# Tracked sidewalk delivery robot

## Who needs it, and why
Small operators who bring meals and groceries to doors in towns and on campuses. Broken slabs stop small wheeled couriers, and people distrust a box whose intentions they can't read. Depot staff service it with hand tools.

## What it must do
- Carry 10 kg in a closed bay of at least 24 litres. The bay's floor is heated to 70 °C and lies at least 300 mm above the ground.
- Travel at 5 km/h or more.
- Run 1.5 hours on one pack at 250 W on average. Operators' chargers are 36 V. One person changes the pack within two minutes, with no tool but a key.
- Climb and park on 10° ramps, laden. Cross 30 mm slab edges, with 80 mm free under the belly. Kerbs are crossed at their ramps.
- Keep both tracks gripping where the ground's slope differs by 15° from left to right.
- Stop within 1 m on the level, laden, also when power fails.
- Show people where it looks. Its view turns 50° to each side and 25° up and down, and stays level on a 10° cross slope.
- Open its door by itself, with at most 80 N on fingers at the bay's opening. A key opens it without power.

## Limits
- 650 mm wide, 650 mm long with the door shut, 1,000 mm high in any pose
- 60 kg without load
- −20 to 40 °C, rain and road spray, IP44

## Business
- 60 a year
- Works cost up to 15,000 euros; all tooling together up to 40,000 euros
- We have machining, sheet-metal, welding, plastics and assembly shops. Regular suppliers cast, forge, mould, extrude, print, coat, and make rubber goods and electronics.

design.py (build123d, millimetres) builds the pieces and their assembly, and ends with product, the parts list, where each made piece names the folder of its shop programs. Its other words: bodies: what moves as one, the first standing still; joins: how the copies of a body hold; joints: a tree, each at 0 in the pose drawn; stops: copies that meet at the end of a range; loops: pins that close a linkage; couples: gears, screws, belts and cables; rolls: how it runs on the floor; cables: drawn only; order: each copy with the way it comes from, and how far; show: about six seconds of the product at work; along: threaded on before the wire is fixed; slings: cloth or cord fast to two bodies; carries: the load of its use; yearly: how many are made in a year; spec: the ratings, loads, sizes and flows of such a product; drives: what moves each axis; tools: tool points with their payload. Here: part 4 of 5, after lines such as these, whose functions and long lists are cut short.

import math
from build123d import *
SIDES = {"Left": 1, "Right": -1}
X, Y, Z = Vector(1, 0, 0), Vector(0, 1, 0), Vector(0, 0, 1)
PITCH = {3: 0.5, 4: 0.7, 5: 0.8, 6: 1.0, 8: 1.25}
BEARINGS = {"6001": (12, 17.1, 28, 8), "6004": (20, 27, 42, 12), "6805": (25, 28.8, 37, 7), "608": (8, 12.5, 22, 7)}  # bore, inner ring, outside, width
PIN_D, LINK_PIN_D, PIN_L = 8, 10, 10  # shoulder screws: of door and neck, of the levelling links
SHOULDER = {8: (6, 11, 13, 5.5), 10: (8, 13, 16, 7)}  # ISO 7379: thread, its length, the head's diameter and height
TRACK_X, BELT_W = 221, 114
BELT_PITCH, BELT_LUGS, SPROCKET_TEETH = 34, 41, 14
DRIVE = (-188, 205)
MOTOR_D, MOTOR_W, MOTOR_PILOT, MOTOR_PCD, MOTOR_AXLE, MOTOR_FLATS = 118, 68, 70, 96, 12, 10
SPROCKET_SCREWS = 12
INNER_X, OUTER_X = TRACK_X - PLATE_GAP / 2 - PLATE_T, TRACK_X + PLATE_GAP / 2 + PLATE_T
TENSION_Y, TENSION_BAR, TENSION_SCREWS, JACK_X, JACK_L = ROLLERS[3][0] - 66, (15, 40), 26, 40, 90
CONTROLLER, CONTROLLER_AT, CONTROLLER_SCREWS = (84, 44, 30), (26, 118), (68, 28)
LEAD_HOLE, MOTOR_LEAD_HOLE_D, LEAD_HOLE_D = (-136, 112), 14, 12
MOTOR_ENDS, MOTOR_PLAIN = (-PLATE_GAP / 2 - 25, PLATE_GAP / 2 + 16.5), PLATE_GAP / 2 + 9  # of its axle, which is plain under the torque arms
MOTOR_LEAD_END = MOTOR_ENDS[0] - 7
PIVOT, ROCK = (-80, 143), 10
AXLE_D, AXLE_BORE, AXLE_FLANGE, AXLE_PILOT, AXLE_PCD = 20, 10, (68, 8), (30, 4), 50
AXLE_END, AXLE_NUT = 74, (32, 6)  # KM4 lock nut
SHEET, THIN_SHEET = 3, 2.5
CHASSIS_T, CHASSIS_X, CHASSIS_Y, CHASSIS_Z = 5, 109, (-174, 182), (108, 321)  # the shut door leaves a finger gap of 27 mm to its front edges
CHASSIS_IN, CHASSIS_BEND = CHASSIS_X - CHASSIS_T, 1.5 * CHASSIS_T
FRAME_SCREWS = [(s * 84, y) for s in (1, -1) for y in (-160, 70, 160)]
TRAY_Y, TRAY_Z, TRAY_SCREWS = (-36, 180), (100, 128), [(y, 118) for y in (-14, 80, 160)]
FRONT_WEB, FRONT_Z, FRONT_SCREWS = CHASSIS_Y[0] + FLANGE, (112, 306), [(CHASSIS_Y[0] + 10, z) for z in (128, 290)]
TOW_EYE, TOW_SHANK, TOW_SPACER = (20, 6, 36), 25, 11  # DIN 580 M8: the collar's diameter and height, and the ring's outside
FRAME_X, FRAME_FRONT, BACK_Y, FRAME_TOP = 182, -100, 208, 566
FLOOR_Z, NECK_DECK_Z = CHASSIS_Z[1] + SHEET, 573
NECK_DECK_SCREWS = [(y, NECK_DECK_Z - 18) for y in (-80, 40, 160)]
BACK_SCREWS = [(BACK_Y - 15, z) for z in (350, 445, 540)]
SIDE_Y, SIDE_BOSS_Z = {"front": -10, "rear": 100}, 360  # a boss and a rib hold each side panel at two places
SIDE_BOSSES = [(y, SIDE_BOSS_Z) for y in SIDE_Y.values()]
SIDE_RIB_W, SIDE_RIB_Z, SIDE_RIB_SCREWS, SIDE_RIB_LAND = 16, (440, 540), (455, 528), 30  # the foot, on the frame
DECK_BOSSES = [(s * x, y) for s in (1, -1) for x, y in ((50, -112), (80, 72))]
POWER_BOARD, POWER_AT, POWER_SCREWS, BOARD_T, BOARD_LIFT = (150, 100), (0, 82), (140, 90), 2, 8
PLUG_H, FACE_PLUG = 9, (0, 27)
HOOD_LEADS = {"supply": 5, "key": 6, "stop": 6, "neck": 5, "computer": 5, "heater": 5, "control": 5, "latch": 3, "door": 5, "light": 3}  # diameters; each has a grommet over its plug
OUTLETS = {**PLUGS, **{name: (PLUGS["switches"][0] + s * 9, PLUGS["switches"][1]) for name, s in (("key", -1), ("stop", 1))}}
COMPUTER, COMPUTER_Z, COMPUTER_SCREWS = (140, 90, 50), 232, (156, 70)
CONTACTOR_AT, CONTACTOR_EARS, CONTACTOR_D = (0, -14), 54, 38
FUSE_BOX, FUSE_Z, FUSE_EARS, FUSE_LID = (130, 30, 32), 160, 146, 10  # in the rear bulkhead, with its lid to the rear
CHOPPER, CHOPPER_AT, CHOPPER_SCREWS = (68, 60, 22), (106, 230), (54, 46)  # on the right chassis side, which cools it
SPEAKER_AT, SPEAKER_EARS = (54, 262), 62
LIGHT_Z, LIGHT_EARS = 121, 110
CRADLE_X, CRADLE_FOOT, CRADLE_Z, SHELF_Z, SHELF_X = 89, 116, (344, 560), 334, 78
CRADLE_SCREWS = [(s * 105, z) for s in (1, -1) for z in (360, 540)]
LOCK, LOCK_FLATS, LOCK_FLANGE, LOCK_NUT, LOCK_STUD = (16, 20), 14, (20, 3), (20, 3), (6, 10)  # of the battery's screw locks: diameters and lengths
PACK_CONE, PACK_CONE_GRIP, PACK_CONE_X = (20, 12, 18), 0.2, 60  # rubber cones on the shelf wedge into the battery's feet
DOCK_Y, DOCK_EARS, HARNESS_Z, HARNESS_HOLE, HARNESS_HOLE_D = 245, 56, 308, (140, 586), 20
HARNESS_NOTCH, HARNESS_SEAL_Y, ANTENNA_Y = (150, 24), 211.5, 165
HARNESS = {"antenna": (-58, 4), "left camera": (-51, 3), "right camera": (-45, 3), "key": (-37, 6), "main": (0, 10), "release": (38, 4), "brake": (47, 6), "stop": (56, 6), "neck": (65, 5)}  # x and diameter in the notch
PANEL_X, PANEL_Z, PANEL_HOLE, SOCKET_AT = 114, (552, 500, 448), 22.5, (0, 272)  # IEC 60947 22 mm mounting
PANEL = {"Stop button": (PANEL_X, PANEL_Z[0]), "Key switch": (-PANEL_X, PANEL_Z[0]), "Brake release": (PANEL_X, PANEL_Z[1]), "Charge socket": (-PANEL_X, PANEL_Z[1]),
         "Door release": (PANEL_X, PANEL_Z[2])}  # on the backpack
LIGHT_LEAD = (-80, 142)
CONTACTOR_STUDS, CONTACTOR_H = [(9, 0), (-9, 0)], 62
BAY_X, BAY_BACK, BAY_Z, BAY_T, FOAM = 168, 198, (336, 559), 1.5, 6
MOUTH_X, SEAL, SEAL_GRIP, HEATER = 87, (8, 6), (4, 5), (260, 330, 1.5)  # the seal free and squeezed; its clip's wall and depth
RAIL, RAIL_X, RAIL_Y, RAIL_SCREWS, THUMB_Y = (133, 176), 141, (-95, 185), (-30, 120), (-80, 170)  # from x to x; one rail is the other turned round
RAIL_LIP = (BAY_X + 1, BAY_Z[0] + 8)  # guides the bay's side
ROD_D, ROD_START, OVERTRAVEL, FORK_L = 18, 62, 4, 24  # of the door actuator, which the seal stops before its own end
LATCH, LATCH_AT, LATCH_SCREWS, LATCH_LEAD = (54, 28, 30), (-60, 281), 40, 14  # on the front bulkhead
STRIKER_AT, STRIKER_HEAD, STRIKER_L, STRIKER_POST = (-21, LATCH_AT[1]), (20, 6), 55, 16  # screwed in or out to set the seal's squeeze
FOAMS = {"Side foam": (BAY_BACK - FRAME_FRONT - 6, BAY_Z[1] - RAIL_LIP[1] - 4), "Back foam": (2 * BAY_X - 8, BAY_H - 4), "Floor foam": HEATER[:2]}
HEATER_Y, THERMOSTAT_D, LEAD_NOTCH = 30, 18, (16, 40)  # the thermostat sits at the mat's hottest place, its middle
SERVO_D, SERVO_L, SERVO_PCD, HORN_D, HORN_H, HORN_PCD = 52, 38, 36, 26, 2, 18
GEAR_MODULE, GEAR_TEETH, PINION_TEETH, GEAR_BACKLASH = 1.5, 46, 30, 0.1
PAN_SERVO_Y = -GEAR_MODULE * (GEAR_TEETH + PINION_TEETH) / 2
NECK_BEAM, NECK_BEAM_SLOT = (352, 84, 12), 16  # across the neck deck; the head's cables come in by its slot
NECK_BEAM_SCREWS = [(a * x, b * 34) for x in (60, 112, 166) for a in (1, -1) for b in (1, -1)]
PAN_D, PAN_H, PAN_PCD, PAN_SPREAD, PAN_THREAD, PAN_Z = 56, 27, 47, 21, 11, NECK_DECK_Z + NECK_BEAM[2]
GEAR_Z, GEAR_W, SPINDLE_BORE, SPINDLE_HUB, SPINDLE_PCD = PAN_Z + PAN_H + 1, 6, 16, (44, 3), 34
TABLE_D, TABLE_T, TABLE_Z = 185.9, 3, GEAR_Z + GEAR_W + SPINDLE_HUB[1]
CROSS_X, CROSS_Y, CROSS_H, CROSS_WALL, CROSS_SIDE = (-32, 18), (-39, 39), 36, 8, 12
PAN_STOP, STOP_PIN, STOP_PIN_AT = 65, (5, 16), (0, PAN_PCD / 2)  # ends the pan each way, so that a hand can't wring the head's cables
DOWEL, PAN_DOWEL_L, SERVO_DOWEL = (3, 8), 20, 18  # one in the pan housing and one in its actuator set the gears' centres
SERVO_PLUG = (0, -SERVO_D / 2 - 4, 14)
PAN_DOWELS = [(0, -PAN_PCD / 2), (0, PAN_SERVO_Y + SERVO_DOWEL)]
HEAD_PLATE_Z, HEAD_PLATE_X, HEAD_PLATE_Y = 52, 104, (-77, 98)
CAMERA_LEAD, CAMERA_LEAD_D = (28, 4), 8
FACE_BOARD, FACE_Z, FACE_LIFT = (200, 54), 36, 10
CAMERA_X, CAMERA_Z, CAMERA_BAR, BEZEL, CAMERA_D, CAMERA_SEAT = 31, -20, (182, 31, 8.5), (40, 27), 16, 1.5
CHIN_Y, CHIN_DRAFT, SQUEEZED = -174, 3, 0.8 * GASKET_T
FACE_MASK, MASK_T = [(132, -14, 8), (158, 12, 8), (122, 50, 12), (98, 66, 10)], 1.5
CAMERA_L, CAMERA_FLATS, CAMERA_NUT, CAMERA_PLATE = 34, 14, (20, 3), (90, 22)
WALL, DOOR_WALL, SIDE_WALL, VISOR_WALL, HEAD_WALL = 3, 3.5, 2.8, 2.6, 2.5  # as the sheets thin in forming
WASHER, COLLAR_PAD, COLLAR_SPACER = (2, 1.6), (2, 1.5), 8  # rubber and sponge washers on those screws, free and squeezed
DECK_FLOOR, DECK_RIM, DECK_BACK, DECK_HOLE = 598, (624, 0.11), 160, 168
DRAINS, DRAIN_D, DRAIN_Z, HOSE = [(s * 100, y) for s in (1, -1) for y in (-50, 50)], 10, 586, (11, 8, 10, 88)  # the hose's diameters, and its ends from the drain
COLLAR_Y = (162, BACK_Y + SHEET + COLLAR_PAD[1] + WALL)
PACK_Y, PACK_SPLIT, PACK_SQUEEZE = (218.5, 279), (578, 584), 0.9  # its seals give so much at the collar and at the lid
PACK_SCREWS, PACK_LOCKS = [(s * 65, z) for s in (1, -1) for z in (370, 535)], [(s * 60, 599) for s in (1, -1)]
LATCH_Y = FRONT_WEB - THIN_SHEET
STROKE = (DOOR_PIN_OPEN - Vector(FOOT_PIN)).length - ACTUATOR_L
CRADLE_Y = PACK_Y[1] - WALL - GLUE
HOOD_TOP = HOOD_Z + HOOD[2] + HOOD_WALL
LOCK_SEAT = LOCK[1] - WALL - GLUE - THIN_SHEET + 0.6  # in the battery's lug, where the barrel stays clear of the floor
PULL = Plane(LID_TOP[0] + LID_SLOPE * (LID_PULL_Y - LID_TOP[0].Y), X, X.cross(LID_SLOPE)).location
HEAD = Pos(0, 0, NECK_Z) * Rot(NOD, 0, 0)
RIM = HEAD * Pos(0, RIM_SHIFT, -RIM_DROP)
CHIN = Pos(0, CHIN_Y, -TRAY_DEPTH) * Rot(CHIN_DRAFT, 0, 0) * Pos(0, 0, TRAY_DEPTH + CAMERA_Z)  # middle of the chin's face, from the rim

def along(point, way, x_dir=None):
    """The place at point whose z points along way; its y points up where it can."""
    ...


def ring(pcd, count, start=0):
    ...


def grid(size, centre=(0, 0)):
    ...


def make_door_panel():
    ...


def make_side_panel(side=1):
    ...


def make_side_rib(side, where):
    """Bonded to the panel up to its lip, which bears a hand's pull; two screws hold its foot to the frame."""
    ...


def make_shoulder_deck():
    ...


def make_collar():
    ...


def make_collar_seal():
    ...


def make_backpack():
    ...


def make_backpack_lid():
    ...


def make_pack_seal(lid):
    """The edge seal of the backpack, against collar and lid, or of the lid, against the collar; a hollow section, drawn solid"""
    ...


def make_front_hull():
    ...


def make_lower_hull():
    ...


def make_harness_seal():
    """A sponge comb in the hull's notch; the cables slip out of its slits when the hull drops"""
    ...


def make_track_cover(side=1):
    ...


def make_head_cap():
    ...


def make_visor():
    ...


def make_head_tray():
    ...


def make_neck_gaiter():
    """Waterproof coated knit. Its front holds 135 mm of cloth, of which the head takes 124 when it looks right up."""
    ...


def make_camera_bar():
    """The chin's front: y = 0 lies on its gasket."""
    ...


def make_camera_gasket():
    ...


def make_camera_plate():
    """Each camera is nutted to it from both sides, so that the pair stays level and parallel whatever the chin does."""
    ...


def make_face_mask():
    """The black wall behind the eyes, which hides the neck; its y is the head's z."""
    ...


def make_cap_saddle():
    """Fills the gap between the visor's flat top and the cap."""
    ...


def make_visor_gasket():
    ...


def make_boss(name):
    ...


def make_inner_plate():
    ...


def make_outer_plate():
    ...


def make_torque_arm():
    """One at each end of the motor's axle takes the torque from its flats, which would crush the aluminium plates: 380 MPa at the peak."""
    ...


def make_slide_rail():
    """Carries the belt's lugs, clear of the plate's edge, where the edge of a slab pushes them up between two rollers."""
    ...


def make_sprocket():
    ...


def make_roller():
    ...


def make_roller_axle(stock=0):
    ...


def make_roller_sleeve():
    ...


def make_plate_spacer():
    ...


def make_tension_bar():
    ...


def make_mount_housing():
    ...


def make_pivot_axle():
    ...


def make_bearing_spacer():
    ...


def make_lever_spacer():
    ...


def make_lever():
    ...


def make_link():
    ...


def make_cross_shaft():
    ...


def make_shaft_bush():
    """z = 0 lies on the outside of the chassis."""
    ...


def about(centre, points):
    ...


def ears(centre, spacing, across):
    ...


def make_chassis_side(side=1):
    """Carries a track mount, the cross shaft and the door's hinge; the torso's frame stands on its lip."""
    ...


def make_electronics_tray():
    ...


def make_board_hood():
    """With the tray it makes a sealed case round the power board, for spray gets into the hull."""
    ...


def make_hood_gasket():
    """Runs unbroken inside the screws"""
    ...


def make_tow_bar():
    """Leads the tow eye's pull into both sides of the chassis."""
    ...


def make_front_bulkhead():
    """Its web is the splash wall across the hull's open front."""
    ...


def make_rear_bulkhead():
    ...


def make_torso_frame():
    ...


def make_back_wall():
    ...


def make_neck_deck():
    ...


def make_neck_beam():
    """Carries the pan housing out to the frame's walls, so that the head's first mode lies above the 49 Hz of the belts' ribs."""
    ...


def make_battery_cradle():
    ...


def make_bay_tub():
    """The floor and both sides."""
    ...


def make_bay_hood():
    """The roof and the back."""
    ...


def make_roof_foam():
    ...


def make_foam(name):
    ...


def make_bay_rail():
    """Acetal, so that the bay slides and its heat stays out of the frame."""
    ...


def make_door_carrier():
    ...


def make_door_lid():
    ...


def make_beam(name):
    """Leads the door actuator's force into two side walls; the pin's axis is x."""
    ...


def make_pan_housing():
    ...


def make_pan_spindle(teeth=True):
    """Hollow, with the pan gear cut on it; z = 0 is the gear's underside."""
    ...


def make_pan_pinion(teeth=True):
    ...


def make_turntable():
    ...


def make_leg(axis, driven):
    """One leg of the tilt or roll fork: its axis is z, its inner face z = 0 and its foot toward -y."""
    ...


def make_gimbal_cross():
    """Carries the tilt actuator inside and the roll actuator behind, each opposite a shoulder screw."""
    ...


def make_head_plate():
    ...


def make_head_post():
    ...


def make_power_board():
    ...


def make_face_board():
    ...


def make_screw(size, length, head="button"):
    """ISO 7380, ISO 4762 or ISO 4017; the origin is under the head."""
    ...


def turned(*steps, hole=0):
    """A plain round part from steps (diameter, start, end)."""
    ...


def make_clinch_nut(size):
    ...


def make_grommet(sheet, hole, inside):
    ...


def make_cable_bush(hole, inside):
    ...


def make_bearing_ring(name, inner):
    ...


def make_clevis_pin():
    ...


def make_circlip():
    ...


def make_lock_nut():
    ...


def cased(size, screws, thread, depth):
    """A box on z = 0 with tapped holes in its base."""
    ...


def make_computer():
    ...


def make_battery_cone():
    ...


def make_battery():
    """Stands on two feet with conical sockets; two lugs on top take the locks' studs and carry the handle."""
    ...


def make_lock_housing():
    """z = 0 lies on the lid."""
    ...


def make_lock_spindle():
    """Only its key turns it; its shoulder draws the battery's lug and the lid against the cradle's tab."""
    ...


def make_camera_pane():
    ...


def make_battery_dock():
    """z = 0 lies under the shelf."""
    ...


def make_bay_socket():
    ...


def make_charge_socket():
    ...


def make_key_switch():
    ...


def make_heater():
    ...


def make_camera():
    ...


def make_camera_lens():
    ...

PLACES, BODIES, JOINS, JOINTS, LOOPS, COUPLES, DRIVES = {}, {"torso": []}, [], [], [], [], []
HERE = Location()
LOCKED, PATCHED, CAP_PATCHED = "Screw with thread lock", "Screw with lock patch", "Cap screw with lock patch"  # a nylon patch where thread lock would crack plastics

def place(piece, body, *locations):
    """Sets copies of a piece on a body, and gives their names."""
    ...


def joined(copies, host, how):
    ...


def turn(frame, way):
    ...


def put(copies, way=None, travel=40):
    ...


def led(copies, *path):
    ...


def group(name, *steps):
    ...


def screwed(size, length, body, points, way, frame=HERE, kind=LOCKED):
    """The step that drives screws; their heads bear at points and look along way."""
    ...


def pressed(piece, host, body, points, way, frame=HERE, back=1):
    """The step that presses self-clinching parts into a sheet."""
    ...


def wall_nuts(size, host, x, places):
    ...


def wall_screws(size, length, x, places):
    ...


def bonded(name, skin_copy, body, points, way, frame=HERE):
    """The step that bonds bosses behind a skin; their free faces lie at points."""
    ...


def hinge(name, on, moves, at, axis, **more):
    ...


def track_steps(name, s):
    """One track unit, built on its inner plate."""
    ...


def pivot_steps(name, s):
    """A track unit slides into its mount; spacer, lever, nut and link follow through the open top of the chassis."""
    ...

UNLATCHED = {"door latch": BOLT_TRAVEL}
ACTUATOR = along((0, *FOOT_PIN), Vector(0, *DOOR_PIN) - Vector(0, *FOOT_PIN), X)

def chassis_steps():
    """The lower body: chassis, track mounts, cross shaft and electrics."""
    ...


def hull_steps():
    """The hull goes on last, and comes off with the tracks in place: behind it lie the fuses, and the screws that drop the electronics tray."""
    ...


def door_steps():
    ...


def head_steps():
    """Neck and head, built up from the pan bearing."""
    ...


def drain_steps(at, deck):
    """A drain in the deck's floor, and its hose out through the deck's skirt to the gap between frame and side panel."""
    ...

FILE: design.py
def torso_steps():
    """The upper body: frame, neck deck, head, collar and side panels."""
    frame, wall, deck, collar = (place(name, "torso") for name in ("Torso frame", "Back wall", "Shoulder deck", "Collar"))
    neck_deck, servo_at, under = place("Neck deck", "torso"), Pos(0, PAN_SERVO_Y, NECK_DECK_Z) * Rot(0, 0, 90), NECK_DECK_Z - SHEET
    servo = place("Neck actuator", "torso", servo_at) + place("Pan actuator output", "pan pinion", servo_at)
    pinion = place("Pan pinion", "pan pinion", Pos(0, PAN_SERVO_Y, GEAR_Z) * Rot(0, 0, 90))
    hinge("pan pinion", "torso", "pan pinion", servo_at.position, Z)
    COUPLES.append({"follows": "pan pinion", "drive": "neck pan", "ratio": -GEAR_TEETH / PINION_TEETH, "between": pinion + ["Pan spindle-1"]})
    DRIVES.append({"joint": "neck pan", "by": servo, "rated": 5.8, "peak": 13, "speed": 98})
    level = lambda places, z: [(*p, z) for p in places]
    steps = [
        group("frame", put(frame), *wall_nuts(5, frame, FRAME_X - SHEET, NECK_DECK_SCREWS + BACK_SCREWS),
              led(place("Bay rail", "torso", HERE, Pos(0, sum(RAIL_Y), 0) * Rot(0, 0, 180)), Z * 4, -Y * 320),
              screwed(5, 14, "torso", [(s * RAIL_X, y, CHASSIS_Z[1]) for s in (1, -1) for y in RAIL_SCREWS], -Z, kind=PATCHED)),
        put(["@frame"], Z), screwed(5, 10, "torso", level(FRAME_SCREWS, FLOOR_Z), Z),
        group("back wall", put(wall), pressed("Clinch nut M5", wall, "torso", [(x, BACK_Y, z) for x, z in CRADLE_SCREWS], -Y)),
        put(["@back wall"], Y), *wall_screws(5, 8, FRAME_X + SHEET + 0.1, BACK_SCREWS),
        group("shoulder deck", put(deck), bonded("Deck boss", deck, "torso", level(DECK_BOSSES, NECK_DECK_Z), Z), *(step for p in DRAINS for step in drain_steps(p, deck))),
        group("neck deck", put(neck_deck), *(put(joined(place(name, "torso", Pos(*p, under)), neck_deck, "press"), Z, 12) for name, p in zip(("Long dowel", "Dowel"), PAN_DOWELS)),
              put(place("Neck beam", "torso", Pos(0, 0, NECK_DECK_Z)), Z), screwed(5, 14, "torso", level(NECK_BEAM_SCREWS, under), -Z),
              put(servo, Z, 50), screwed(3, 8, "torso", level(about((0, PAN_SERVO_Y), ring(SERVO_PCD, 4, 45)), under), -Z),
              put(pinion, Z), screwed(3, 12, "pan pinion", level(about((0, PAN_SERVO_Y), ring(HORN_PCD, 4, 45)), GEAR_Z + GEAR_W), Z),
              put(joined(place("Antenna", "torso", Pos(0, ANTENNA_Y, NECK_DECK_Z)), neck_deck, "glue"), Z),
              put(["@shoulder deck"], Z, 80), screwed(5, 16, "torso", level(DECK_BOSSES, under), -Z, kind=PATCHED)),
        put(["@neck deck"], Z), *wall_screws(5, 8, FRAME_X + SHEET + 0.1, NECK_DECK_SCREWS),
        *head_steps(), put(["@head"], Z, 80), screwed(4, 25, "torso", level(ring(PAN_PCD, 4, 45), under), -Z),
        *(put(place(name, "torso", *(along((x, BACK_Y + SHEET, z), Y) for x, z in CRADLE_SCREWS)), Y) for name in ("Collar spacer", "Collar pad")),
        group("collar", put(collar), put(joined(place("Collar seal", "torso", along((0, COLLAR_Y[0], 0), -Y)), collar, "glue"), -Y)), put(["@collar"], Y, 70),
    ]
    for name, s in SIDES.items():
        panel, group_name = place(f"{name} side panel", "torso"), f"{name.lower()} side"
        ribs = {y: place(f"{name} {where} rib", "torso") for where, y in SIDE_Y.items()}
        steps += [group(group_name, put(panel), bonded("Side boss", panel, "torso", [(s * FRAME_X, *p) for p in SIDE_BOSSES], s * X),
                        *(step for y, rib in ribs.items() for step in (put(joined(rib, panel, "glue"), -s * X, 90), pressed("Insert M5x8", rib, "torso", [(s * FRAME_X, y, z) for z in SIDE_RIB_SCREWS], -s * X)))),
                  put([f"@{group_name}"], s * X, 90), screwed(5, 16, "torso", [(s * (FRAME_X - SHEET), *p) for p in SIDE_BOSSES], -s * X, kind=PATCHED),
                  screwed(5, 12, "torso", [(s * (FRAME_X - SHEET), y, z) for y in ribs for z in SIDE_RIB_SCREWS], -s * X, kind=PATCHED)]
    return steps


def bay_steps():
    """The insulated, heated bay slides in on its rails, and two thumb screws hold it. To change it, the door is unpinned from its actuator and let down."""
    tub, hood, heater = place("Bay tub", "torso"), place("Bay hood", "torso"), place("Bay heater", "torso", Pos(0, HEATER_Y, BAY_Z[0]))
    stuck = lambda name, host, way, at: put(joined(place(name, "torso", at), host, "glue"), way)
    return [
        group("bay", put(tub), put(joined(hood, tub, "weld"), Y + Z),
              put(joined(heater, tub, "glue"), -Z), stuck("Floor foam", heater, -Z, Pos(0, HEATER_Y, BAY_Z[0] - HEATER[2] - FOAM)),
              stuck("Roof foam", hood, Z, Pos(0, 0, BAY_Z[1])), stuck("Back foam", hood, Y, along((0, BAY_BACK, sum(BAY_Z) / 2), Y)),
              *(stuck("Side foam", tub, s * X, along((s * BAY_X, (BAY_BACK + FRAME_FRONT) / 2, (RAIL_LIP[1] + BAY_Z[1]) / 2), s * X)) for s in (1, -1)),
              stuck("Door seal", tub, -Y, HERE)),
        put(["@bay"], -Y, 420),
        led(place("Thumb screw", "torso", *(Pos(s * RAIL_X, THUMB_Y[0], BAY_Z[0] + BAY_T) for s in (1, -1))), Z * 16, -Y * 130),
    ]


def backpack_steps():
    cradle, pack, lid = (place(name, "torso") for name in ("Battery cradle", "Backpack", "Backpack lid"))
    on_back = lambda places, y: [(x, y, z) for x, z in places]
    panel = lambda name, p, y, way: put(place(name, "torso", along((p[0], y, p[1]), way)), way, 45)
    locks, cones = [along(p, Y) for p in on_back(PACK_LOCKS, PACK_Y[1])], [(s * PACK_CONE_X, DOCK_Y) for s in (1, -1)]
    return [
        group("cradle", put(cradle), pressed("Clinch nut M5", cradle, "torso", on_back(PACK_SCREWS, CRADLE_Y - THIN_SHEET), -Y),
              put(place("Battery dock", "torso", Pos(0, DOCK_Y, SHELF_Z - THIN_SHEET)), -Z),
              screwed(4, 10, "torso", [(*p, SHELF_Z) for p in ears((0, DOCK_Y), DOCK_EARS, True)], Z, kind=PATCHED),
              put(place("Battery cone", "torso", *(Pos(*p, SHELF_Z) for p in cones)), Z), put(place("Lock nut M5", "torso", *(along((*p, SHELF_Z - THIN_SHEET), -Z) for p in cones)), -Z)),
        put(["@cradle"], Y), screwed(5, 12, "torso", on_back(CRADLE_SCREWS, COLLAR_Y[1] + THIN_SHEET), Y, kind=PATCHED),
        group("backpack", put(pack), *(step for name, p in PANEL.items() for step in (panel(name, p, PACK_Y[1], Y), panel("Panel nut", p, CRADLE_Y, -Y))),
              put(joined(place("Backpack seal", "torso"), pack, "glue"), Z - Y)),
        put(["@backpack"], Y, 70), screwed(5, 8, "torso", on_back(PACK_SCREWS, PACK_Y[1]), Y, kind=PATCHED),
        put(place("Battery", "torso"), Z, 520),
        group("backpack lid", put(lid), put(joined(place("Lid seal", "torso"), lid, "glue"), -Y), put(joined(place("Lid pull", "torso", PULL), lid, "glue"), turn(PULL, Z)),
              *(put(place("Battery lock", "torso", at) + place("Battery lock spindle", "torso", at), Y) for at in locks),
              put(place("Battery lock nut", "torso", *(along(p, -Y) for p in on_back(PACK_LOCKS, CRADLE_Y))), -Y)),
        put(["@backpack lid"], Y, 70),
    ]


ORDER = [*(step for side in SIDES.items() for step in track_steps(*side)), *chassis_steps(), *(step for side in SIDES.items() for step in pivot_steps(*side)),
         *torso_steps(), *bay_steps(), *door_steps(), *backpack_steps(), *hull_steps()]


# ---------------------------------------------------------------- cables
def cable(d, *runs):
    """Runs are (body, corner, corner, ...); each corner is rounded to a radius of 3.5 diameters."""
    corners = [(run[0], Vector(p)) for run in runs for p in run[1:]]
    sides = [b[1] - a[1] for a, b in zip(corners, corners[1:])]
    ways = [side.normalized() for side in sides]
    back = [0, *(3.5 * d * math.tan(math.radians(a.get_angle(b)) / 2) for a, b in zip(ways, ways[1:])), 0]
    through = [[*corners[0], ways[0]]]
    for k, (body, corner) in enumerate(corners[1:-1], 1):
        cut = back[k] * min(1, *(0.96 * sides[j].length / (back[j] + back[j + 1]) for j in (k - 1, k)))
        through += [[body, corner - ways[k - 1] * cut, ways[k - 1]], [body, corner + ways[k] * cut, ways[k]]]
    return {"d": d, "finish": "black rubber", "through": [*through, [*corners[-1], ways[-1]]]}


def from_board(name, *corners, rise=18, more=()):
    """A lead from its plug on the power board, straight up through the hood's grommet and on by corners."""
    start = Vector(*POWER_AT, TRAY_Z[0] + BOARD_LIFT + BOARD_T + PLUG_H) + OUTLETS[name]
    return cable(HOOD_LEADS[name], ("torso", start, (start.X, start.Y, HOOD_TOP + rise), *corners), *more)


def up_the_back(name, y):
    """Out through the hull's seal and down into a drip loop, to where the cable rises beside the battery."""
    x = HARNESS[name][0]
    rise = math.copysign(HARNESS_HOLE[0] - 4, x)
    return (x, y, HARNESS_Z), (rise, y, HARNESS_Z - 14)


def over_the_computer(name, y):
    return HARNESS[name][0], y, HARNESS_Z


def to_the_panel(name, item, y):
    """The corners of a lead from over the computer to a switch on the backpack."""
    x, z = PANEL[item]
    loop, s = up_the_back(name, y), math.copysign(1, x)
    return *loop, (loop[1][0], y, z - 30), (x + s * 7.8, 252, z - 7.8)


def fuse_port(x, z=0):
    return Vector(x, CHASSIS_Y[1] - FUSE_BOX[2], FUSE_Z + z)


def seen(frame, *points):
    return [(frame * Pos(p)).position for p in points]


def track_cables(hand, s):
    port, out = fuse_port(3 + s * 33, -4), s * (INNER_X + 34)
    controller = lambda x, z: (s * (INNER_X + x), CONTROLLER_AT[0] - CONTROLLER[0] / 2, CONTROLLER_AT[1] + z)
    return [
        cable(8, ("torso", port, (port.X, 0, port.Z - 2), (s * 28, *PIVOT)), (f"{hand} track", (out + s * 2, *PIVOT), controller(26, 10))),
        cable(7, (f"{hand} track", (s * (TRACK_X + MOTOR_LEAD_END), *DRIVE), (s * 113, *DRIVE), (s * 119, DRIVE[0], 154), (s * 135, *LEAD_HOLE), (out, *LEAD_HOLE), controller(20, -10))),
    ]


def camera_cable(hand, s):
    """From the computer, up the right of the battery and through the pan spindle; a loop over the turntable gives it 230 mm to the head, which takes 175."""
    name, hole_z, x = f"{hand} camera", HARNESS_HOLE[1] + s * 2, s * 4.3
    loop = up_the_back(name, 237 - s * 2)
    return cable(3, ("torso", (HARNESS[name][0], COMPUTER_PORTS, COMPUTER_TOP), over_the_computer(name, COMPUTER_PORTS), *loop, (*loop[1][:2], hole_z),
                     (4 - HARNESS_HOLE[0], 110 + s * 2, hole_z), (x, 110 + s * 2, PAN_INLET), (x, -1, PAN_INLET)),
                 ("neck", (x, -1, TABLE_Z + 20), (s * 12, 34, TABLE_Z + 18), (s * 52, 30, TABLE_Z + 22), (s * 52, -28, TABLE_Z + 30)),
                 ("head", *seen(RIM, *((s * CAMERA_LEAD[0], y, CAMERA_LEAD[1]) for y in (-52, -90)), (s * CAMERA_X, -112, -18)), *seen(RIM * CHIN, (s * CAMERA_X, CAMERA_L - CAMERA_SEAT - SQUEEZED, 0))))


COMPUTER_PORTS, COMPUTER_TOP, PAN_INLET = CHASSIS_Y[1] - 20, COMPUTER_Z + COMPUTER[1] / 2, NECK_DECK_Z + NECK_BEAM[2] / 2
PAN_PLUG = Vector(-SERVO_PLUG[1], PAN_SERVO_Y, NECK_DECK_Z + SERVO_PLUG[2])
TILT_PLUG, ROLL_PLUG = Vector(CROSS_X[0] + CROSS_SIDE + SERVO_PLUG[2], 0, SERVO_PLUG[1]), Vector(0, CROSS_Y[1] + SERVO_PLUG[2], SERVO_PLUG[1])
STUDS = [Vector(*CONTACTOR_AT, TRAY_Z[0] + SHEET + CONTACTOR_H - 5) + p + Y * 4 for p in CONTACTOR_STUDS]
LATCH_SPIGOT, HEATER_LEAD_Z = Vector(LATCH_AT[0], LATCH_Y + 6, LATCH_AT[1]), BAY_Z[0] - HEATER[2] - FOAM / 2
ANTENNA_LOOP, NECK_LOOP, OVER_BEAM = up_the_back("antenna", 230), up_the_back("neck", 235), PAN_Z + 4

# Supply rails, all from the battery (36 V, 14 Ah, 50 A fuse) through its dock and one 2 x 6 mm2 cable to the fuse box. Each lead ends in a keyed plug,
# whose contacts are threaded through bores and grommets first and snapped in afterwards; each bundle is drawn as one cable
#   36 V drives, 40 A peak: fuse box - contactor - fuse box (6 mm2), 25 A fuse - each track controller (2 x 2.5 mm2, through the bushed pivot axle).
#       Each controller feeds its hub motor's phases (3 x 1.5 mm2) and Hall encoder. The chopper (15 A fuse, 2 x 1.5 mm2) holds this rail under 46 V when the battery takes no charge.
#   36 V logic, 7.6 A, 10 A peak: 10 A fuse - power board (2 x 1.5 mm2) - key switch (2 x 1.5 mm2); the board switches the bay heater (3.3 A) through its socket.
#   36 V motion, 2.4 A, 4.4 A peak, behind the stop button's first contact (4 x 0.75 mm2): one chain with CAN through the pan, tilt and roll actuators
#       (drivers and encoders built in), and the control lead to the fuse box (5 x 0.5 mm2: this rail, its return through the board's watchdog, ground and CAN).
#       From the box that pair goes on to the contactor's coil and, with CAN in each track's lead and on in the motor's, straight to both brake coils (0.3 A each).
#       So the stop button or a lost heartbeat closes the brakes by wire, whatever the motors feed back.
#   36 V brake release, 0.6 A: 3 A fuse - key switch on the backpack (7 x 0.34 mm2). Turned, it puts the brake coils on the battery and opens the contactor's coil.
#   12 V, 2.7 A, from the board's first 5 A converter: computer (with the two cameras on coax, the antenna and the speaker).
#   12 V, 3 A, from its second: underbody light, door latch, the face board along the neck's chain and, behind the stop button's second contact,
#       the door actuator (H-bridge, potentiometer).
#   42 V charge, 5 A: socket - dock (2 x 1.0 mm2) - the battery's own charge port and fuse.
# CAN joins computer, power board, both track controllers, neck and face; the computer and the face board end it.
# Without power, a key on the backpack draws the door's bolt by a wire. A dead robot gets a charged pack and is pushed, or towed by its eye; two people lift it by the frame's floor.
CABLES = [
    cable(10, ("torso", (0, DOCK_Y - 12, HARNESS_Z), over_the_computer("main", 88), fuse_port(9, 4) - Y * 62, fuse_port(9, 4))),
    from_board("supply", fuse_port(OUTLETS["supply"][0], 1), rise=18.5),
    *(cable(6, ("torso", fuse_port(x, -10), (x, 100, FUSE_Z - 10), stud + Y * 45, stud)) for x, stud in zip((9, -12), STUDS)),
    cable(5, ("torso", fuse_port(-58, 10), (-58, CHOPPER_AT[0], FUSE_Z + 10), (CHOPPER[2] / 2 - CHASSIS_IN, CHOPPER_AT[0], FUSE_Z + 12),
              (CHOPPER[2] / 2 - CHASSIS_IN, CHOPPER_AT[0], CHOPPER_AT[1] - CHOPPER[1] / 2))),
    *(lead for name, s in SIDES.items() for lead in track_cables(name.lower(), s)),
    from_board("control", fuse_port(-45, 2) - Y * 50, fuse_port(-45, 2), rise=19.5),
    cable(4, ("torso", fuse_port(-47, -8), (-47, 16, FUSE_Z - 8), (-47, CONTACTOR_AT[1], 128), (-CONTACTOR_D / 2, CONTACTOR_AT[1], 128))),
    cable(6, ("torso", fuse_port(36, 9), fuse_port(36, 9) - Y * 56, over_the_computer("brake", 94), *to_the_panel("brake", "Brake release", 251))),
    from_board("light", (46, 8, 154), (44, -40, 114), (-30, -70, 116), (LIGHT_LEAD[0], -115, LIGHT_LEAD[1]), (LIGHT_LEAD[0], FRONT_WEB - 16, LIGHT_LEAD[1]),
               (-40, FRONT_WEB - 12, LIGHT_Z + 22), (-40, FRONT_WEB - 11, LIGHT_Z + 7), rise=13),
    from_board("door", (-27, 14, 176), more=[("actuator", *seen(ACTUATOR, (-48, -18, FORK_L + 14), (-48, 17, FORK_L + 14), (-18, 17, FORK_L + 14)))]),
    from_board("latch", (-62, 16, 200), (-60, -90, 240), LATCH_SPIGOT + (0, 24, -3), LATCH_SPIGOT - Z * 3, rise=28),
    cable(4, ("torso", LATCH_SPIGOT + Z * 3, LATCH_SPIGOT + (0, 30, 3), (-40, -60, HARNESS_Z), over_the_computer("release", 60), over_the_computer("release", 258),
              (PANEL_X, 258, HARNESS_Z + 4), (PANEL_X, 258, PANEL_Z[2] - 11))),
    from_board("heater", (-24, -70, 298), (0, -108, SOCKET_AT[1]), (0, FRONT_WEB + 17.5, SOCKET_AT[1]), rise=155),
    cable(4, ("torso", (0, FRONT_WEB - 14, SOCKET_AT[1] + 9), (0, FRONT_WEB - 14, HEATER_LEAD_Z), (0, HEATER_Y - THERMOSTAT_D / 2, HEATER_LEAD_Z))),
    from_board("computer", (52, 140, 177), (52, 140, COMPUTER_Z - COMPUTER[1] / 2), rise=11),
    *(from_board(name, (HARNESS[name][0], 106, 250), over_the_computer(name, 106), *to_the_panel(name, item, 243), rise=40) for name, item in (("key", "Key switch"), ("stop", "Stop button"))),
    cable(5, ("torso", (-35, DOCK_Y + 8, 322), (-PANEL_X, 256, 322), (-PANEL_X, 256, PANEL_Z[1] - 11))),
    cable(3, ("torso", (SPEAKER_AT[0], CHASSIS_Y[1] - THIN_SHEET - COMPUTER[2], 205), (SPEAKER_AT[0], 70, 205), (SPEAKER_AT[0], 60, 245), (SPEAKER_AT[0], -70, 245), (SPEAKER_AT[0], FRONT_WEB + 22, SPEAKER_AT[1]))),
    cable(4, ("torso", (HARNESS["antenna"][0], COMPUTER_PORTS, COMPUTER_TOP), over_the_computer("antenna", COMPUTER_PORTS), *ANTENNA_LOOP, (-144, 232, HARNESS_HOLE[1]),
              (-144, ANTENNA_Y, HARNESS_HOLE[1]), (-25, ANTENNA_Y, NECK_DECK_Z + 7))),
    *(camera_cable(name.lower(), s) for name, s in SIDES.items()),
    from_board("neck", (HARNESS["neck"][0], 118, 230), over_the_computer("neck", 118), *NECK_LOOP, (HARNESS_HOLE[0], 235, HARNESS_HOLE[1]),
               (HARNESS_HOLE[0], 170, HARNESS_HOLE[1]), (62, 104, OVER_BEAM), (62, PAN_SERVO_Y - 4, OVER_BEAM), PAN_PLUG - Y * 4, rise=40),
    cable(5, ("torso", PAN_PLUG + Y * 4, (52, PAN_SERVO_Y + 4, OVER_BEAM), (50, 66, OVER_BEAM), (0, 66, PAN_INLET + 6), (0, 36, PAN_INLET), (0, -2, PAN_INLET)),
          ("neck", (0, -2, TABLE_Z + 22), (-6, -34, TABLE_Z + 40)), ("gimbal", *seen(HEAD, TILT_PLUG + (0, -4, -22), TILT_PLUG - Y * 4))),
    cable(5, ("gimbal", *seen(HEAD, TILT_PLUG + Y * 4, TILT_PLUG + (0, 4, -20), ROLL_PLUG + (-4, 0, -20), ROLL_PLUG - X * 4))),
    cable(4, ("gimbal", *seen(HEAD, ROLL_PLUG + X * 4, ROLL_PLUG + (4, 0, -19), (40, 38, -33))),
          ("head", *seen(RIM, (62, 10, 14), (56, -54, 26), (FACE_PLUG[0], -57, FACE_PLUG[1]), (FACE_PLUG[0], HEAD_PLATE_Y[0] + SHEET - FACE_LIFT + PLUG_H, FACE_PLUG[1])))),
]


# ---------------------------------------------------------------- the product
def bought(name, material, finish, grams=None, **more):
    return {"bought": name, "material": material, "finish": finish, **({"grams": grams} if grams else {}), **more}


def thread(size, points, length, male=False, pitch=None):
    """Threads that run from points along length, a vector."""
    return [{"male": male, "d": size, "pitch": pitch or PITCH[size], "from": Vector(p), "to": Vector(p) + length} for p in points]


ALLOY, SHEET_ALLOY, WHITE, BLACK, ANODISED = "aluminium 6061-T6", "aluminium 5052-H32", "white plastic", "black plastic", "black anodised"
MADE = {
    ("ASA", WHITE): ["Door panel", "Left side panel", "Right side panel", "Backpack", "Backpack lid"],
    ("ASA", BLACK): ["Shoulder deck", "Collar", "Front hull", "Lower hull", "Head tray", "Side boss", "Deck boss", "Cover boss",
                     *(f"{name} {where} rib" for name in SIDES for where in SIDE_Y)],
    ("PC V0", "#e0e8ec clear"): ["Board hood"],
    ("PETG", BLACK): ["Camera bar", "Cap saddle"],
    ("ASA", "light grey plastic"): ["Left track cover", "Right track cover"],
    ("PC", "#14161c clear"): ["Visor"],
    ("acetal (POM)", BLACK): ["Sprocket", "Roller", "Slide rail", "Cross shaft bush", "Bay rail"],
    ("rubber EPDM", "black rubber"): ["Camera gasket"],
    ("foam", "black rubber"): ["Visor gasket", "Collar seal", "Harness seal", "Hood gasket"],  # closed-cell EPDM sponge
    ("fabric", "black fabric"): ["Neck gaiter"],
    ("foam", "dark grey foam"): ["Roof foam", *FOAMS],
    (SHEET_ALLOY, "black paint"): ["Left chassis side", "Right chassis side", "Torso frame", "Back wall", "Neck deck", "Front bulkhead", "Door carrier", "Bay tub", "Bay hood", "Bay lid", "Head plate", "Face mask", "Turntable"],
    (SHEET_ALLOY, "dark grey paint"): ["Inner track plate", "Outer track plate"],
    (SHEET_ALLOY, "aluminium"): ["Electronics tray", "Rear bulkhead", "Battery cradle", "Camera plate"],
    (SHEET_ALLOY, ANODISED): ["Neck beam"],
    (ALLOY, ANODISED): ["Track mount", "Pan housing", "Pan spindle", "Gimbal cross", "Tilt idler leg", "Tilt drive leg", "Roll idler leg", "Roll drive leg", "Head post", "Visor boss"],
    (ALLOY, "aluminium"): ["Roller sleeve", "Plate spacer", "Tension bar", "Door beam", "Foot beam", "Buffer post", "Tow bar"],
    ("stainless steel 303", "stainless steel"): ["Roller axle", "Bearing spacer", "Lever spacer", "Pan pinion"],
    ("steel C45", "black paint"): ["Pivot axle"],
    ("steel C45", "zinc steel"): ["Cross shaft", "Lever", "Levelling link"],
    ("wear steel 450 HB", "black paint"): ["Torque arm"],
    ("FR4", "green"): ["Power board"],
    ("FR4", "black"): ["Face board"],
}
STANDARD = {LOCKED: "ISO7380", PATCHED: "ISO7380", CAP_PATCHED: "ISO4762", "Clinch nut": "CLINCH", "Standoff": "STANDOFF", "Stud": "STUD", "Lock nut": "ISO10511"}
HUB_MOTOR = "geared brushless hub motor 36 V 350 W, 11 N m at the hub, planetary 5:1, with Hall encoder and 1.5 N m spring brake (36 V 11 W) on the rotor"
NECK_SERVO = "sealed servo actuator IP65 36 V (60 V at most) 20 W, 100:1 gearbox, with absolute encoder and CAN"
DOOR_ACTUATOR = "sealed linear actuator 12 V 14 W 150 N, back-drivable steep spindle, end stops for 2000 N, with end switch and potentiometer"
DOOR_LATCH = "sealed solenoid latch 12 V 8 W, sprung bolt that holds 1500 N, with manual release"
BATTERY_LOCK = "sealed screw-type key lock 16 mm with M6 stud, keyed alike; its spindle is locked when the key is out"
CAMERA = "sealed camera module 5 V 1 W with wide-angle lens"
HORN_THREADS = thread(3, [(*p, SERVO_L + HORN_H) for p in ring(HORN_PCD, 4, 45)], -Z * 7)
PANEL_THREAD = thread(22, [(0, 0, 0)], -Z * 12, True, 1.5)
PIECES = {
    **{name: {"folder": name.lower().replace(" ", "_"), "material": material, "finish": finish} for (material, finish), names in MADE.items() for name in names},
    "Head cap": {"folder": "head_cap", "material": "ASA", "finish": WHITE, "inside": BLACK},
    **{name: {"bought": f"{STANDARD[kind]} {size}", "finish": "stainless steel"} for name in PLACES for kind, _, size in [name.rpartition(" ")] if kind in STANDARD},
    **{f"Bearing {size} {which} ring": {"bought": f"BEARING {size}"} for size in BEARINGS for which in ("inner", "outer")},
    "Jack screw": {"bought": f"ISO4017 M6x{JACK_L}"},
    "Jack nut": {"bought": "ISO4032 M6"},
    "Motor nut with thread lock": {"bought": "ISO4032 M12x1.25"},
    "Thin motor nut with thread lock": {"bought": "ISO4035 M12x1.25"},
    "Hinge nut": {"bought": "ISO4032 M6", "finish": "stainless steel"},
    "Hinge washer": {"bought": "ISO7089 M6", "finish": "stainless steel"},
    "Head washer": {"bought": "ISO7089 M5", "finish": "stainless steel"},
    "Striker nut": {"bought": "ISO4035 M6", "finish": "stainless steel"},
    "Motor washer": {"bought": "ISO7089 M12"},
    "Dowel": {"bought": "ISO2338 3x8"},
    "Long dowel": {"bought": f"ISO2338 3x{PAN_DOWEL_L}"},
    "Pan stop pin": bought(f"hardened dowel pin ISO 8734 {STOP_PIN[0]} m6 x {STOP_PIN[1]}", "stainless steel 420", "stainless steel"),
    "Insert M5x8": {"bought": "INSERT M5x8"},
    "Tow eye": bought(f"eye bolt DIN 580 M8 with a shank of {TOW_SHANK}, 1400 N, thread lock", "stainless steel 316", "stainless steel", threads=thread(8, [(0, 0, 0)], -Z * TOW_SHANK, True)),
    "Tow spacer": bought(f"spacer 8.4 x 20 x {TOW_SPACER}", ALLOY, ANODISED),
    "E-clip": {"bought": "DIN6799 5"},
    "Idler spacer": bought("spacer 8.2 x 12 x 2.4", ALLOY, "aluminium"),
    "Circlip": bought("circlip DIN 471 25 x 1.2", "spring steel", "blackened steel", flexible=True),
    "Key": bought("parallel key DIN 6885 B 6 x 6 x 14", "steel C45", "steel"),

    "Axle nut": bought("shaft nut KM4 M20 x 1, thread lock", "steel C45", "zinc steel", threads=thread(AXLE_D, [(0, 0, 0)], Z * AXLE_NUT[1], pitch=1)),
    **{name: bought(f"shoulder screw ISO 7379 {pin} x {PIN_L} M{SHOULDER[pin][0]}, {grade}thread lock", material, "blackened steel", threads=thread(SHOULDER[pin][0], [(0, 0, -PIN_L)], -Z * SHOULDER[pin][1], True))
       for name, pin, grade, material in (("Shoulder screw", PIN_D, "", "stainless steel 304"), ("Link pin", LINK_PIN_D, "class 12.9, zinc flake, ", "alloy steel 42CrMo4"))},
    "Thumb screw": bought("knurled thumb screw DIN 653 M5 x 12", "stainless steel 303", "stainless steel", threads=thread(5, [(0, 0, 0)], -Z * 12, True)),
    "Battery lock": bought(BATTERY_LOCK, "zinc", "chrome", 20, threads=thread(LOCK[0], [(0, 0, 0)], -Z * 10, True, 1)),
    "Battery lock spindle": bought(BATTERY_LOCK, "stainless steel 303", "stainless steel", 15, threads=thread(LOCK_STUD[0], [(0, 0, -LOCK[1])], -Z * LOCK_STUD[1], True)),
    "Battery lock nut": bought("ring nut M16 x 1 with lock patch", "brass C360", "chrome", threads=thread(LOCK[0], [(0, 0, 0)], Z * LOCK_NUT[1], pitch=1)),
    "Battery cone": bought("conical rubber buffer 20 x 18, 70 Shore A, with M5 x 10 stud", "rubber NR", "black rubber", threads=thread(5, [(0, 0, 0)], -Z * 10, True)),
    "Lid pull": bought("closed oval flush pull for a 56 x 16 slot", "ABS", BLACK),
    "Camera pane": bought("anti-reflective toughened cover glass 110 x 31 x 1.5", "glass", "glass"),
    **{f"Hood grommet {d}": bought(f"membrane grommet IP67 for a 12 mm hole and a {d} mm cable", "rubber EPDM", "black rubber") for d in sorted(set(HOOD_LEADS.values()))},
    "Hood vent": bought("self-adhesive ePTFE breather vent 16 mm, IP67", "PET", WHITE),
    "Gap pad": bought("soft insulating thermal gap pad 44 x 36 x 5.5, 3 W/m K, tacky on one side", "silicone", "grey rubber"),
    "Stud cap": bought("push-on terminal cap for a 38 mm contactor, sealing on two cables", "rubber EPDM", "black rubber"),
    "Striker": bought("mushroom latch striker M6 x 55, hardened", "alloy steel 42CrMo4", "zinc steel", threads=thread(6, [(0, 0, -STRIKER_L)], Z * 30, True)),
    "Clevis pin": bought("grooved clevis pin 6 x 21", "stainless steel 303", "stainless steel"),
    "Link bush": bought("flanged PTFE-lined bronze plain bearing 10 x 12 x 9.5", "phosphor bronze", "bronze"),
    "Door bush": bought("flanged polymer plain bearing 8 x 10 x 7.5", "acetal (POM)", "dark grey plastic"),
    "Rock buffer": bought("rubber buffer 20 x 5, 70 Shore A, on a steel plate with M5 x 6 stud, thread lock", "rubber NR", "black rubber", threads=thread(5, [(0, 0, 0)], Z * 6, True)),
    "Track grommet": bought("rubber grommet for a 14 mm hole in 5 mm plate", "rubber EPDM", "black rubber"),
    "Light grommet": bought("rubber grommet for a 12 mm hole in 2.5 mm sheet", "rubber EPDM", "black rubber"),
    "Camera grommet": bought("rubber grommet for an 8 mm hole in 1.5 mm sheet", "rubber EPDM", "black rubber"),
    "Cable bush": bought("nylon push-in cable bush (grommet) for a 16 mm hole", "PA6", BLACK),
    "Axle cable bush": bought("nylon push-in cable bush (grommet) for a 10 mm hole", "PA6", BLACK),
    "Deck drain": bought("flanged drain elbow with 8 mm hose barb", "PVC", BLACK),
    "Drain hose": bought("PVC hose 8 x 11", "PVC", BLACK, flexible=True),
    "Sealing washer": bought("EPDM sealing washer 5 x 14 x 2", "rubber EPDM", "black rubber"),
    "Collar pad": bought("EPDM sponge washer 8 x 25 x 2", "foam", "black rubber"),
    "Collar spacer": bought("spacer 5.3 x 8 x 4.5", ALLOY, "aluminium"),
    "Door tape": bought("elastic acrylic bonding tape 40 x 1", "acrylic", "dark grey plastic"),
    "Door seal": bought("clip-on EPDM sponge edge seal for 1.5 mm sheet, 8 mm bulb, 2 N per 100 mm", "foam", "black rubber"),
    **{name: bought("self-adhesive hollow EPDM edge seal for 3 mm sheet, cut to length", "rubber EPDM", "black rubber") for name in ("Backpack seal", "Lid seal")},
    "Track belt": bought(f"endless corded rubber track {BELT_W} x {BELT_PITCH} x {BELT_LUGS}, non-marking", "rubber NR", "black rubber"),
    "Hub motor stator": bought(HUB_MOTOR, "alloy steel 42CrMo4", "zinc steel", 1700, threads=[
        t for end in MOTOR_ENDS for t in thread(MOTOR_AXLE, [(0, 0, end)], Z * (math.copysign(MOTOR_PLAIN, end) - end), True, 1.25)]),
    "Hub motor shell": bought(HUB_MOTOR, "aluminium A380", "black paint", 1200, threads=[
        t for end in (1, -1) for t in thread(5, [(*p, end * MOTOR_W / 2) for p in ring(MOTOR_PCD, SPROCKET_SCREWS)], -Z * end * 11)]),
    "Track controller": bought("sealed brushless motor controller 36 V 25 A with CAN, and through terminals for the brake", "aluminium 6063-T6", ANODISED, 210,
                               threads=thread(4, [(*p, 0) for p in grid(CONTROLLER_SCREWS)], Z * 8)),
    "Computer": bought("sealed fanless computer IP65 12 V 25 W with LTE modem, RTK receiver, inertial unit and audio amplifier", "aluminium 6063-T6", ANODISED, 850),
    "Contactor": bought("sealed DC contactor 48 V 100 A, coil 36 V 2 W", "PA6-GF30", BLACK, 190),
    "Fuse box": bought("sealed fuse and distribution box 58 V 60 A with keyed plugs and blade fuses 3 A, 10 A, 15 A and two of 25 A", "PBT-GF30", BLACK, 200),
    "Brake chopper": bought("sealed shunt regulator 45 V with 4 ohm brake resistor, 500 W peak", "aluminium 6063-T6", ANODISED, 170, threads=thread(4, [(*p, 0) for p in grid(CHOPPER_SCREWS)], Z * 8)),
    "Face display": bought("blue LED matrix display 88 x 24, 2 mm pitch, 5 V 8 W, with row and column drivers", "PC", "#0c3c78 plastic", 70),
    "Speaker": bought("weatherproof loudspeaker 8 ohm 5 W", "ABS", BLACK, 70, threads=thread(4, [(*p, 0) for p in ears((0, 0), SPEAKER_EARS, False)], Z * 9)),
    "Underbody light": bought("sealed blue LED light bar 12 V 3 W", "PC", "#2050ff plastic", 25),
    "Antenna": bought("self-adhesive LTE and GNSS puck antenna", "ABS", BLACK, 45),
    "Battery": bought("sealed quick-change lithium-ion battery 36 V 14 Ah with BMS, thermistor and 50 A fuse", "PC-ABS V0", "dark grey plastic", 4400,
                      threads=thread(LOCK_STUD[0], [(x, CRADLE_Y - THIN_SHEET - LOCK_SEAT, z) for x, z in PACK_LOCKS], -Y * (LOCK_STUD[1] + 2))),
    "Battery dock": bought("sealed floating blind-mate battery connector 60 V 60 A, with guide cone and charge contacts", "PBT-GF30", BLACK, 70, threads=thread(4, [(*p, 0) for p in ears((0, 0), DOCK_EARS, True)], -Z * 10)),
    "Stop button": bought("sealed emergency stop button 22 mm, two NC contacts, 48 V 6 A", "PA6", "red plastic", 40, threads=PANEL_THREAD),
    "Key switch": bought("sealed key switch 22 mm 48 V 10 A", "zinc", "chrome", 55, threads=PANEL_THREAD),
    "Brake release": bought("sealed key switch 22 mm 48 V 3 A, two changeover contacts and one NC, key trapped when turned", "zinc", "chrome", 60, threads=PANEL_THREAD),
    "Door release": bought("lock cylinder 22 mm with Bowden cable, for a latch's manual release", "zinc", "chrome", 90, threads=PANEL_THREAD),
    "Charge socket": bought("sealed charge socket 22 mm, 60 V 10 A, with cap", "PA6", BLACK, 25, threads=PANEL_THREAD),
    "Bay socket": bought("sealed two-pole panel socket 22 mm, 60 V 10 A, with its angled plug", "PA6", BLACK, 25, threads=PANEL_THREAD),
    "Panel nut": bought("panel nut M22 x 1.5", "PA6", BLACK, threads=thread(22, [(0, 0, 0)], Z * 5, pitch=1.5)),
    "Bay heater": bought("silicone heating mat 36 V 120 W with 70 C thermostat and thermal fuse", "silicone", "red rubber", 130),
    "Door actuator": bought(DOOR_ACTUATOR, "aluminium 6063-T6", "aluminium", 620),
    "Door actuator rod": bought(DOOR_ACTUATOR, "stainless steel 304", "stainless steel", 130),
    "Door latch": bought(DOOR_LATCH, "zinc", "zinc steel", 150, threads=thread(4, [(*p, 0) for p in ears((0, 0), LATCH_SCREWS, True)], Z * 8)),
    "Door latch bolt": bought(DOOR_LATCH, "stainless steel 304", "stainless steel", 25),
    "Neck actuator": bought(NECK_SERVO, ALLOY, ANODISED, 210, threads=thread(3, [(*p, 0) for p in ring(SERVO_PCD, 4, 45)], Z * 7)),
    "Neck actuator output": bought(NECK_SERVO, "steel C45", "blackened steel", 40, threads=HORN_THREADS),
    "Pan actuator output": bought(NECK_SERVO, "steel C45", "blackened steel", 40, threads=HORN_THREADS),
    "Camera": bought(CAMERA, ALLOY, "dark grey paint", 22, threads=thread(CAMERA_D, [(0, 0, 0)], -Z * 18, True, 0.5)),
    "Camera lens": bought(CAMERA, "glass", "#101018 glass", 2),
    "Camera nut": bought("ring nut M16 x 0.5", ALLOY, ANODISED, threads=thread(CAMERA_D, [(0, 0, 0)], Z * CAMERA_NUT[1], pitch=0.5)),
}

product = {
    "name": "Tracked sidewalk delivery robot",
    "yearly": 60,
    "pieces": PIECES,
    "bodies": BODIES,
    "joins": JOINS,
    "joints": JOINTS,
    "loops": LOOPS,
    "couples": COUPLES,
    "drives": DRIVES,
    "stops": [{"joint": "levelling", "at": ROCK, "between": ["Lever-1", "Rock buffer-1"]}, {"joint": "levelling", "at": -ROCK, "between": ["Lever-2", "Rock buffer-2"]},
              *({"joint": "neck pan", "at": s * PAN_STOP, "between": ["Pan spindle-1", "Pan stop pin-1"]} for s in (1, -1))],
    "slings": [["Neck gaiter-1", "neck", "head"]],
    "rolls": {"along": [0, -1, 0], "wheels": [["left drive", "Sprocket-1"], ["right drive", "Sprocket-3"]]},
    "cables": CABLES,
    "order": ORDER,
    "tools": [{"on": "Bay tub-1", "at": [0, HEATER_Y, BAY_Z[0] + BAY_T], "payload_kg": 10}],
    "carries": [{"on": ["Bay tub-1"], "newtons": 100}],
    "show": [
        {"light": True, "seconds": 0.3},
        {"move": {"roll": 400}, "seconds": 1.4},
        {"move": {"neck pan": 45, "neck tilt": -25}, "seconds": 0.9},
        {"move": {"neck pan": -20, "neck roll": 15}, "seconds": 0.9},
        {"move": UNLATCHED, "seconds": 0.2},
        {"move": {"neck pan": 0, "neck tilt": 0, "neck roll": 0, "door actuator": STROKE}, "seconds": 1.5},
        {"move": {"door actuator": 0}, "seconds": 1.1},
        {"move": {"door latch": 0}, "seconds": 0.2},
    ],
    # Deck, collar, backpack and harness are sealed or drained; the gaps of the side panels and the door drain outside the frame.
    # The hull is a drained space behind a splash wall: the power board has its own sealed case, and all else in it is a sealed unit.
    # It takes steps of 35 mm, and crosses kerbs at their ramps: its cameras refuse higher steps, and the inertial unit stops it at 15 degrees of pitch.
    "spec": {"grams": 50000, "volts": 36, "watts": 250, "run_hours": 1.5, "ip": 44, "use": "outdoor", "celsius": [-20, 40], "hot": {"Bay heater-1": 70},
             "flows": [{"of": "water", "bar": 0, "in": [x, y, DECK_FLOOR - 2], "out": [x + math.copysign(HOSE[3] - 3, x), y, DRAIN_Z], "bore": 5} for x, y in DRAINS]},
}


def placed(name, piece):
    return [location * piece for location in PLACES[name]]


if __name__ == "__main__":
    assembly = Compound(children=[
        *placed("Sprocket", make_sprocket()),  # Sprocket
        *placed("Left track cover", make_track_cover(1)),  # Left track cover
        *placed("Roller", make_roller()),  # Roller
        *placed("Roller axle", make_roller_axle()),  # Roller axle
        *placed("Roller sleeve", make_roller_sleeve()),  # Roller sleeve
        *placed("Tension bar", make_tension_bar()),  # Tension bar
        *placed("Cover boss", make_boss("Cover boss")),  # Cover boss
        *placed("Inner track plate", make_inner_plate()),  # Inner track plate
        *placed("Pivot axle", make_pivot_axle()),  # Pivot axle
        *placed("Plate spacer", make_plate_spacer()),  # Plate spacer
        *placed("Outer track plate", make_outer_plate()),  # Outer track plate
        *placed("Torque arm", make_torque_arm()),  # Torque arm
        *placed("Right track cover", make_track_cover(-1)),  # Right track cover
        *placed("Left chassis side", make_chassis_side(1)),  # Left chassis side
        *placed("Right chassis side", make_chassis_side(-1)),  # Right chassis side
        *placed("Electronics tray", make_electronics_tray()),  # Electronics tray
        *placed("Front bulkhead", make_front_bulkhead()),  # Front bulkhead
        *placed("Rear bulkhead", make_rear_bulkhead()),  # Rear bulkhead
        *placed("Cross shaft", make_cross_shaft()),  # Cross shaft
        *placed("Levelling link", make_link()),  # Levelling link
        *placed("Lever", make_lever()),  # Lever
        *placed("Foot beam", make_beam("Foot beam")),  # Foot beam
        *placed("Power board", make_power_board()),  # Power board
        *placed("Cross shaft bush", make_shaft_bush()),  # Cross shaft bush
        *placed("Front hull", make_front_hull()),  # Front hull
        *placed("Lower hull", make_lower_hull()),  # Lower hull
        *placed("Track mount", make_mount_housing()),  # Track mount
        *placed("Bearing spacer", make_bearing_spacer()),  # Bearing spacer
        *placed("Lever spacer", make_lever_spacer()),  # Lever spacer
        *placed("Torso frame", make_torso_frame()),  # Torso frame
        *placed("Back wall", make_back_wall()),  # Back wall
        *placed("Shoulder deck", make_shoulder_deck()),  # Shoulder deck
        *placed("Neck deck", make_neck_deck()),  # Neck deck
        *placed("Pan pinion", make_pan_pinion()),  # Pan pinion
        *placed("Bay rail", make_bay_rail()),  # Bay rail
        *placed("Deck boss", make_boss("Deck boss")),  # Deck boss
        *placed("Pan housing", make_pan_housing()),  # Pan housing
        *placed("Pan spindle", make_pan_spindle()),  # Pan spindle
        *placed("Turntable", make_turntable()),  # Turntable
        *placed("Neck gaiter", make_neck_gaiter()),  # Neck gaiter
        *placed("Tilt idler leg", make_leg("Tilt", False)),  # Tilt idler leg
        *placed("Head tray", make_head_tray()),  # Head tray
        *placed("Head plate", make_head_plate()),  # Head plate
        *placed("Visor", make_visor()),  # Visor
        *placed("Cap saddle", make_cap_saddle()),  # Cap saddle
        *placed("Gimbal cross", make_gimbal_cross()),  # Gimbal cross
        *placed("Roll idler leg", make_leg("Roll", False)),  # Roll idler leg
        *placed("Roll drive leg", make_leg("Roll", True)),  # Roll drive leg
        *placed("Tilt drive leg", make_leg("Tilt", True)),  # Tilt drive leg
        *placed("Camera gasket", make_camera_gasket()),  # Camera gasket
        *placed("Camera bar", make_camera_bar()),  # Camera bar
        *placed("Visor gasket", make_visor_gasket()),  # Visor gasket
        *placed("Face mask", make_face_mask()),  # Face mask
        *placed("Face board", make_face_board()),  # Face board
        *placed("Visor boss", make_boss("Visor boss")),  # Visor boss
        *placed("Head cap", make_head_cap()),  # Head cap
        *placed("Head post", make_head_post()),  # Head post
        *placed("Collar", make_collar()),  # Collar
        *placed("Left side panel", make_side_panel(1)),  # Left side panel
        *placed("Side boss", make_boss("Side boss")),  # Side boss
        *placed("Right side panel", make_side_panel(-1)),  # Right side panel
        *placed("Bay tub", make_bay_tub()),  # Bay tub
        *placed("Bay hood", make_bay_hood()),  # Bay hood
        *placed("Floor foam", make_foam("Floor foam")),  # Floor foam
        *placed("Roof foam", make_roof_foam()),  # Roof foam
        *placed("Back foam", make_foam("Back foam")),  # Back foam
        *placed("Side foam", make_foam("Side foam")),  # Side foam
        *placed("Door carrier", make_door_carrier()),  # Door carrier
        *placed("Bay lid", make_door_lid()),  # Bay lid
        *placed("Door panel", make_door_panel()),  # Door panel
        *placed("Door beam", make_beam("Door beam")),  # Door beam
        *placed("Battery cradle", make_battery_cradle()),  # Battery cradle
        *placed("Backpack", make_backpack()),  # Backpack
        *placed("Backpack lid", make_backpack_lid()),  # Backpack lid
        *placed("Slide rail", make_slide_rail()),  # Slide rail
        *placed("Buffer post", make_boss("Buffer post")),  # Buffer post
        *placed("Camera plate", make_camera_plate()),  # Camera plate
        *placed("Collar seal", make_collar_seal()),  # Collar seal
        *placed("Harness seal", make_harness_seal()),  # Harness seal
        *placed("Board hood", make_board_hood()),  # Board hood
        *placed("Hood gasket", make_hood_gasket()),  # Hood gasket
        *placed("Neck beam", make_neck_beam()),  # Neck beam
        *placed("Tow bar", make_tow_bar()),  # Tow bar
        *placed("Left front rib", make_side_rib(1, "front")),  # Left front rib
        *placed("Left rear rib", make_side_rib(1, "rear")),  # Left rear rib
        *placed("Right front rib", make_side_rib(-1, "front")),  # Right front rib
        *placed("Right rear rib", make_side_rib(-1, "rear")),  # Right rear rib
        *placed("Antenna", turned((50, 0, 14))),  # Antenna
        *placed("Axle cable bush", make_cable_bush(AXLE_BORE, AXLE_BORE - 1.4)),  # Axle cable bush
        *placed("Axle nut", make_lock_nut()),  # Axle nut
        *placed("Backpack seal", make_pack_seal(lid=False)),  # Backpack seal
        *placed("Battery", make_battery()),  # Battery
        *placed("Battery cone", make_battery_cone()),  # Battery cone
        *placed("Battery dock", make_battery_dock()),  # Battery dock
        *placed("Battery lock", make_lock_housing()),  # Battery lock
        *placed("Battery lock nut", turned((LOCK_NUT[0], 0, LOCK_NUT[1]), hole=LOCK[0])),  # Battery lock nut
        *placed("Battery lock spindle", make_lock_spindle()),  # Battery lock spindle
        *placed("Bay heater", make_heater()),  # Bay heater
        *placed("Bay socket", make_bay_socket()),  # Bay socket
        *placed("Bearing 6001 inner ring", make_bearing_ring("6001", True)),  # Bearing 6001 inner ring
        *placed("Bearing 6001 outer ring", make_bearing_ring("6001", False)),  # Bearing 6001 outer ring
        *placed("Bearing 6004 inner ring", make_bearing_ring("6004", True)),  # Bearing 6004 inner ring
        *placed("Bearing 6004 outer ring", make_bearing_ring("6004", False)),  # Bearing 6004 outer ring
        *placed("Bearing 608 inner ring", make_bearing_ring("608", True)),  # Bearing 608 inner ring
        *placed("Bearing 608 outer ring", make_bearing_ring("608", False)),  # Bearing 608 outer ring
        *placed("Bearing 6805 inner ring", make_bearing_ring("6805", True)),  # Bearing 6805 inner ring
        *placed("Bearing 6805 outer ring", make_bearing_ring("6805", False)),  # Bearing 6805 outer ring
        *placed("Brake chopper", cased(CHOPPER, grid(CHOPPER_SCREWS), 4, 8)),  # Brake chopper
        *placed("Brake release", make_key_switch()),  # Brake release
        *placed("Cable bush", make_cable_bush(SPINDLE_BORE, SPINDLE_BORE - 2.5)),  # Cable bush
        *placed("Camera", make_camera()),  # Camera
        *placed("Camera grommet", make_grommet(MASK_T, CAMERA_LEAD_D, 4)),  # Camera grommet
        *placed("Camera lens", make_camera_lens()),  # Camera lens
        *placed("Camera nut", turned((CAMERA_NUT[0], 0, CAMERA_NUT[1]), hole=CAMERA_D)),  # Camera nut
        *placed("Camera pane", make_camera_pane()),  # Camera pane
        *placed("Cap screw with lock patch M5x100", make_screw(5, 100, "cap")),  # Cap screw with lock patch M5x100
        *placed("Cap screw with lock patch M5x120", make_screw(5, 120, "cap")),  # Cap screw with lock patch M5x120
        *placed("Charge socket", make_charge_socket()),  # Charge socket
        *placed("Circlip", make_circlip()),  # Circlip
        *placed("Clevis pin", make_clevis_pin()),  # Clevis pin
        *placed("Clinch nut M4", make_clinch_nut(4)),  # Clinch nut M4
        *placed("Clinch nut M5", make_clinch_nut(5)),  # Clinch nut M5
        *placed("Collar pad", turned((25, 0, COLLAR_PAD[0]), hole=COLLAR_SPACER)),  # Collar pad
        *placed("Collar spacer", turned((COLLAR_SPACER, 0, COLLAR_PAD[1] + WALL), hole=5.3)),  # Collar spacer
        *placed("Computer", make_computer()),  # Computer
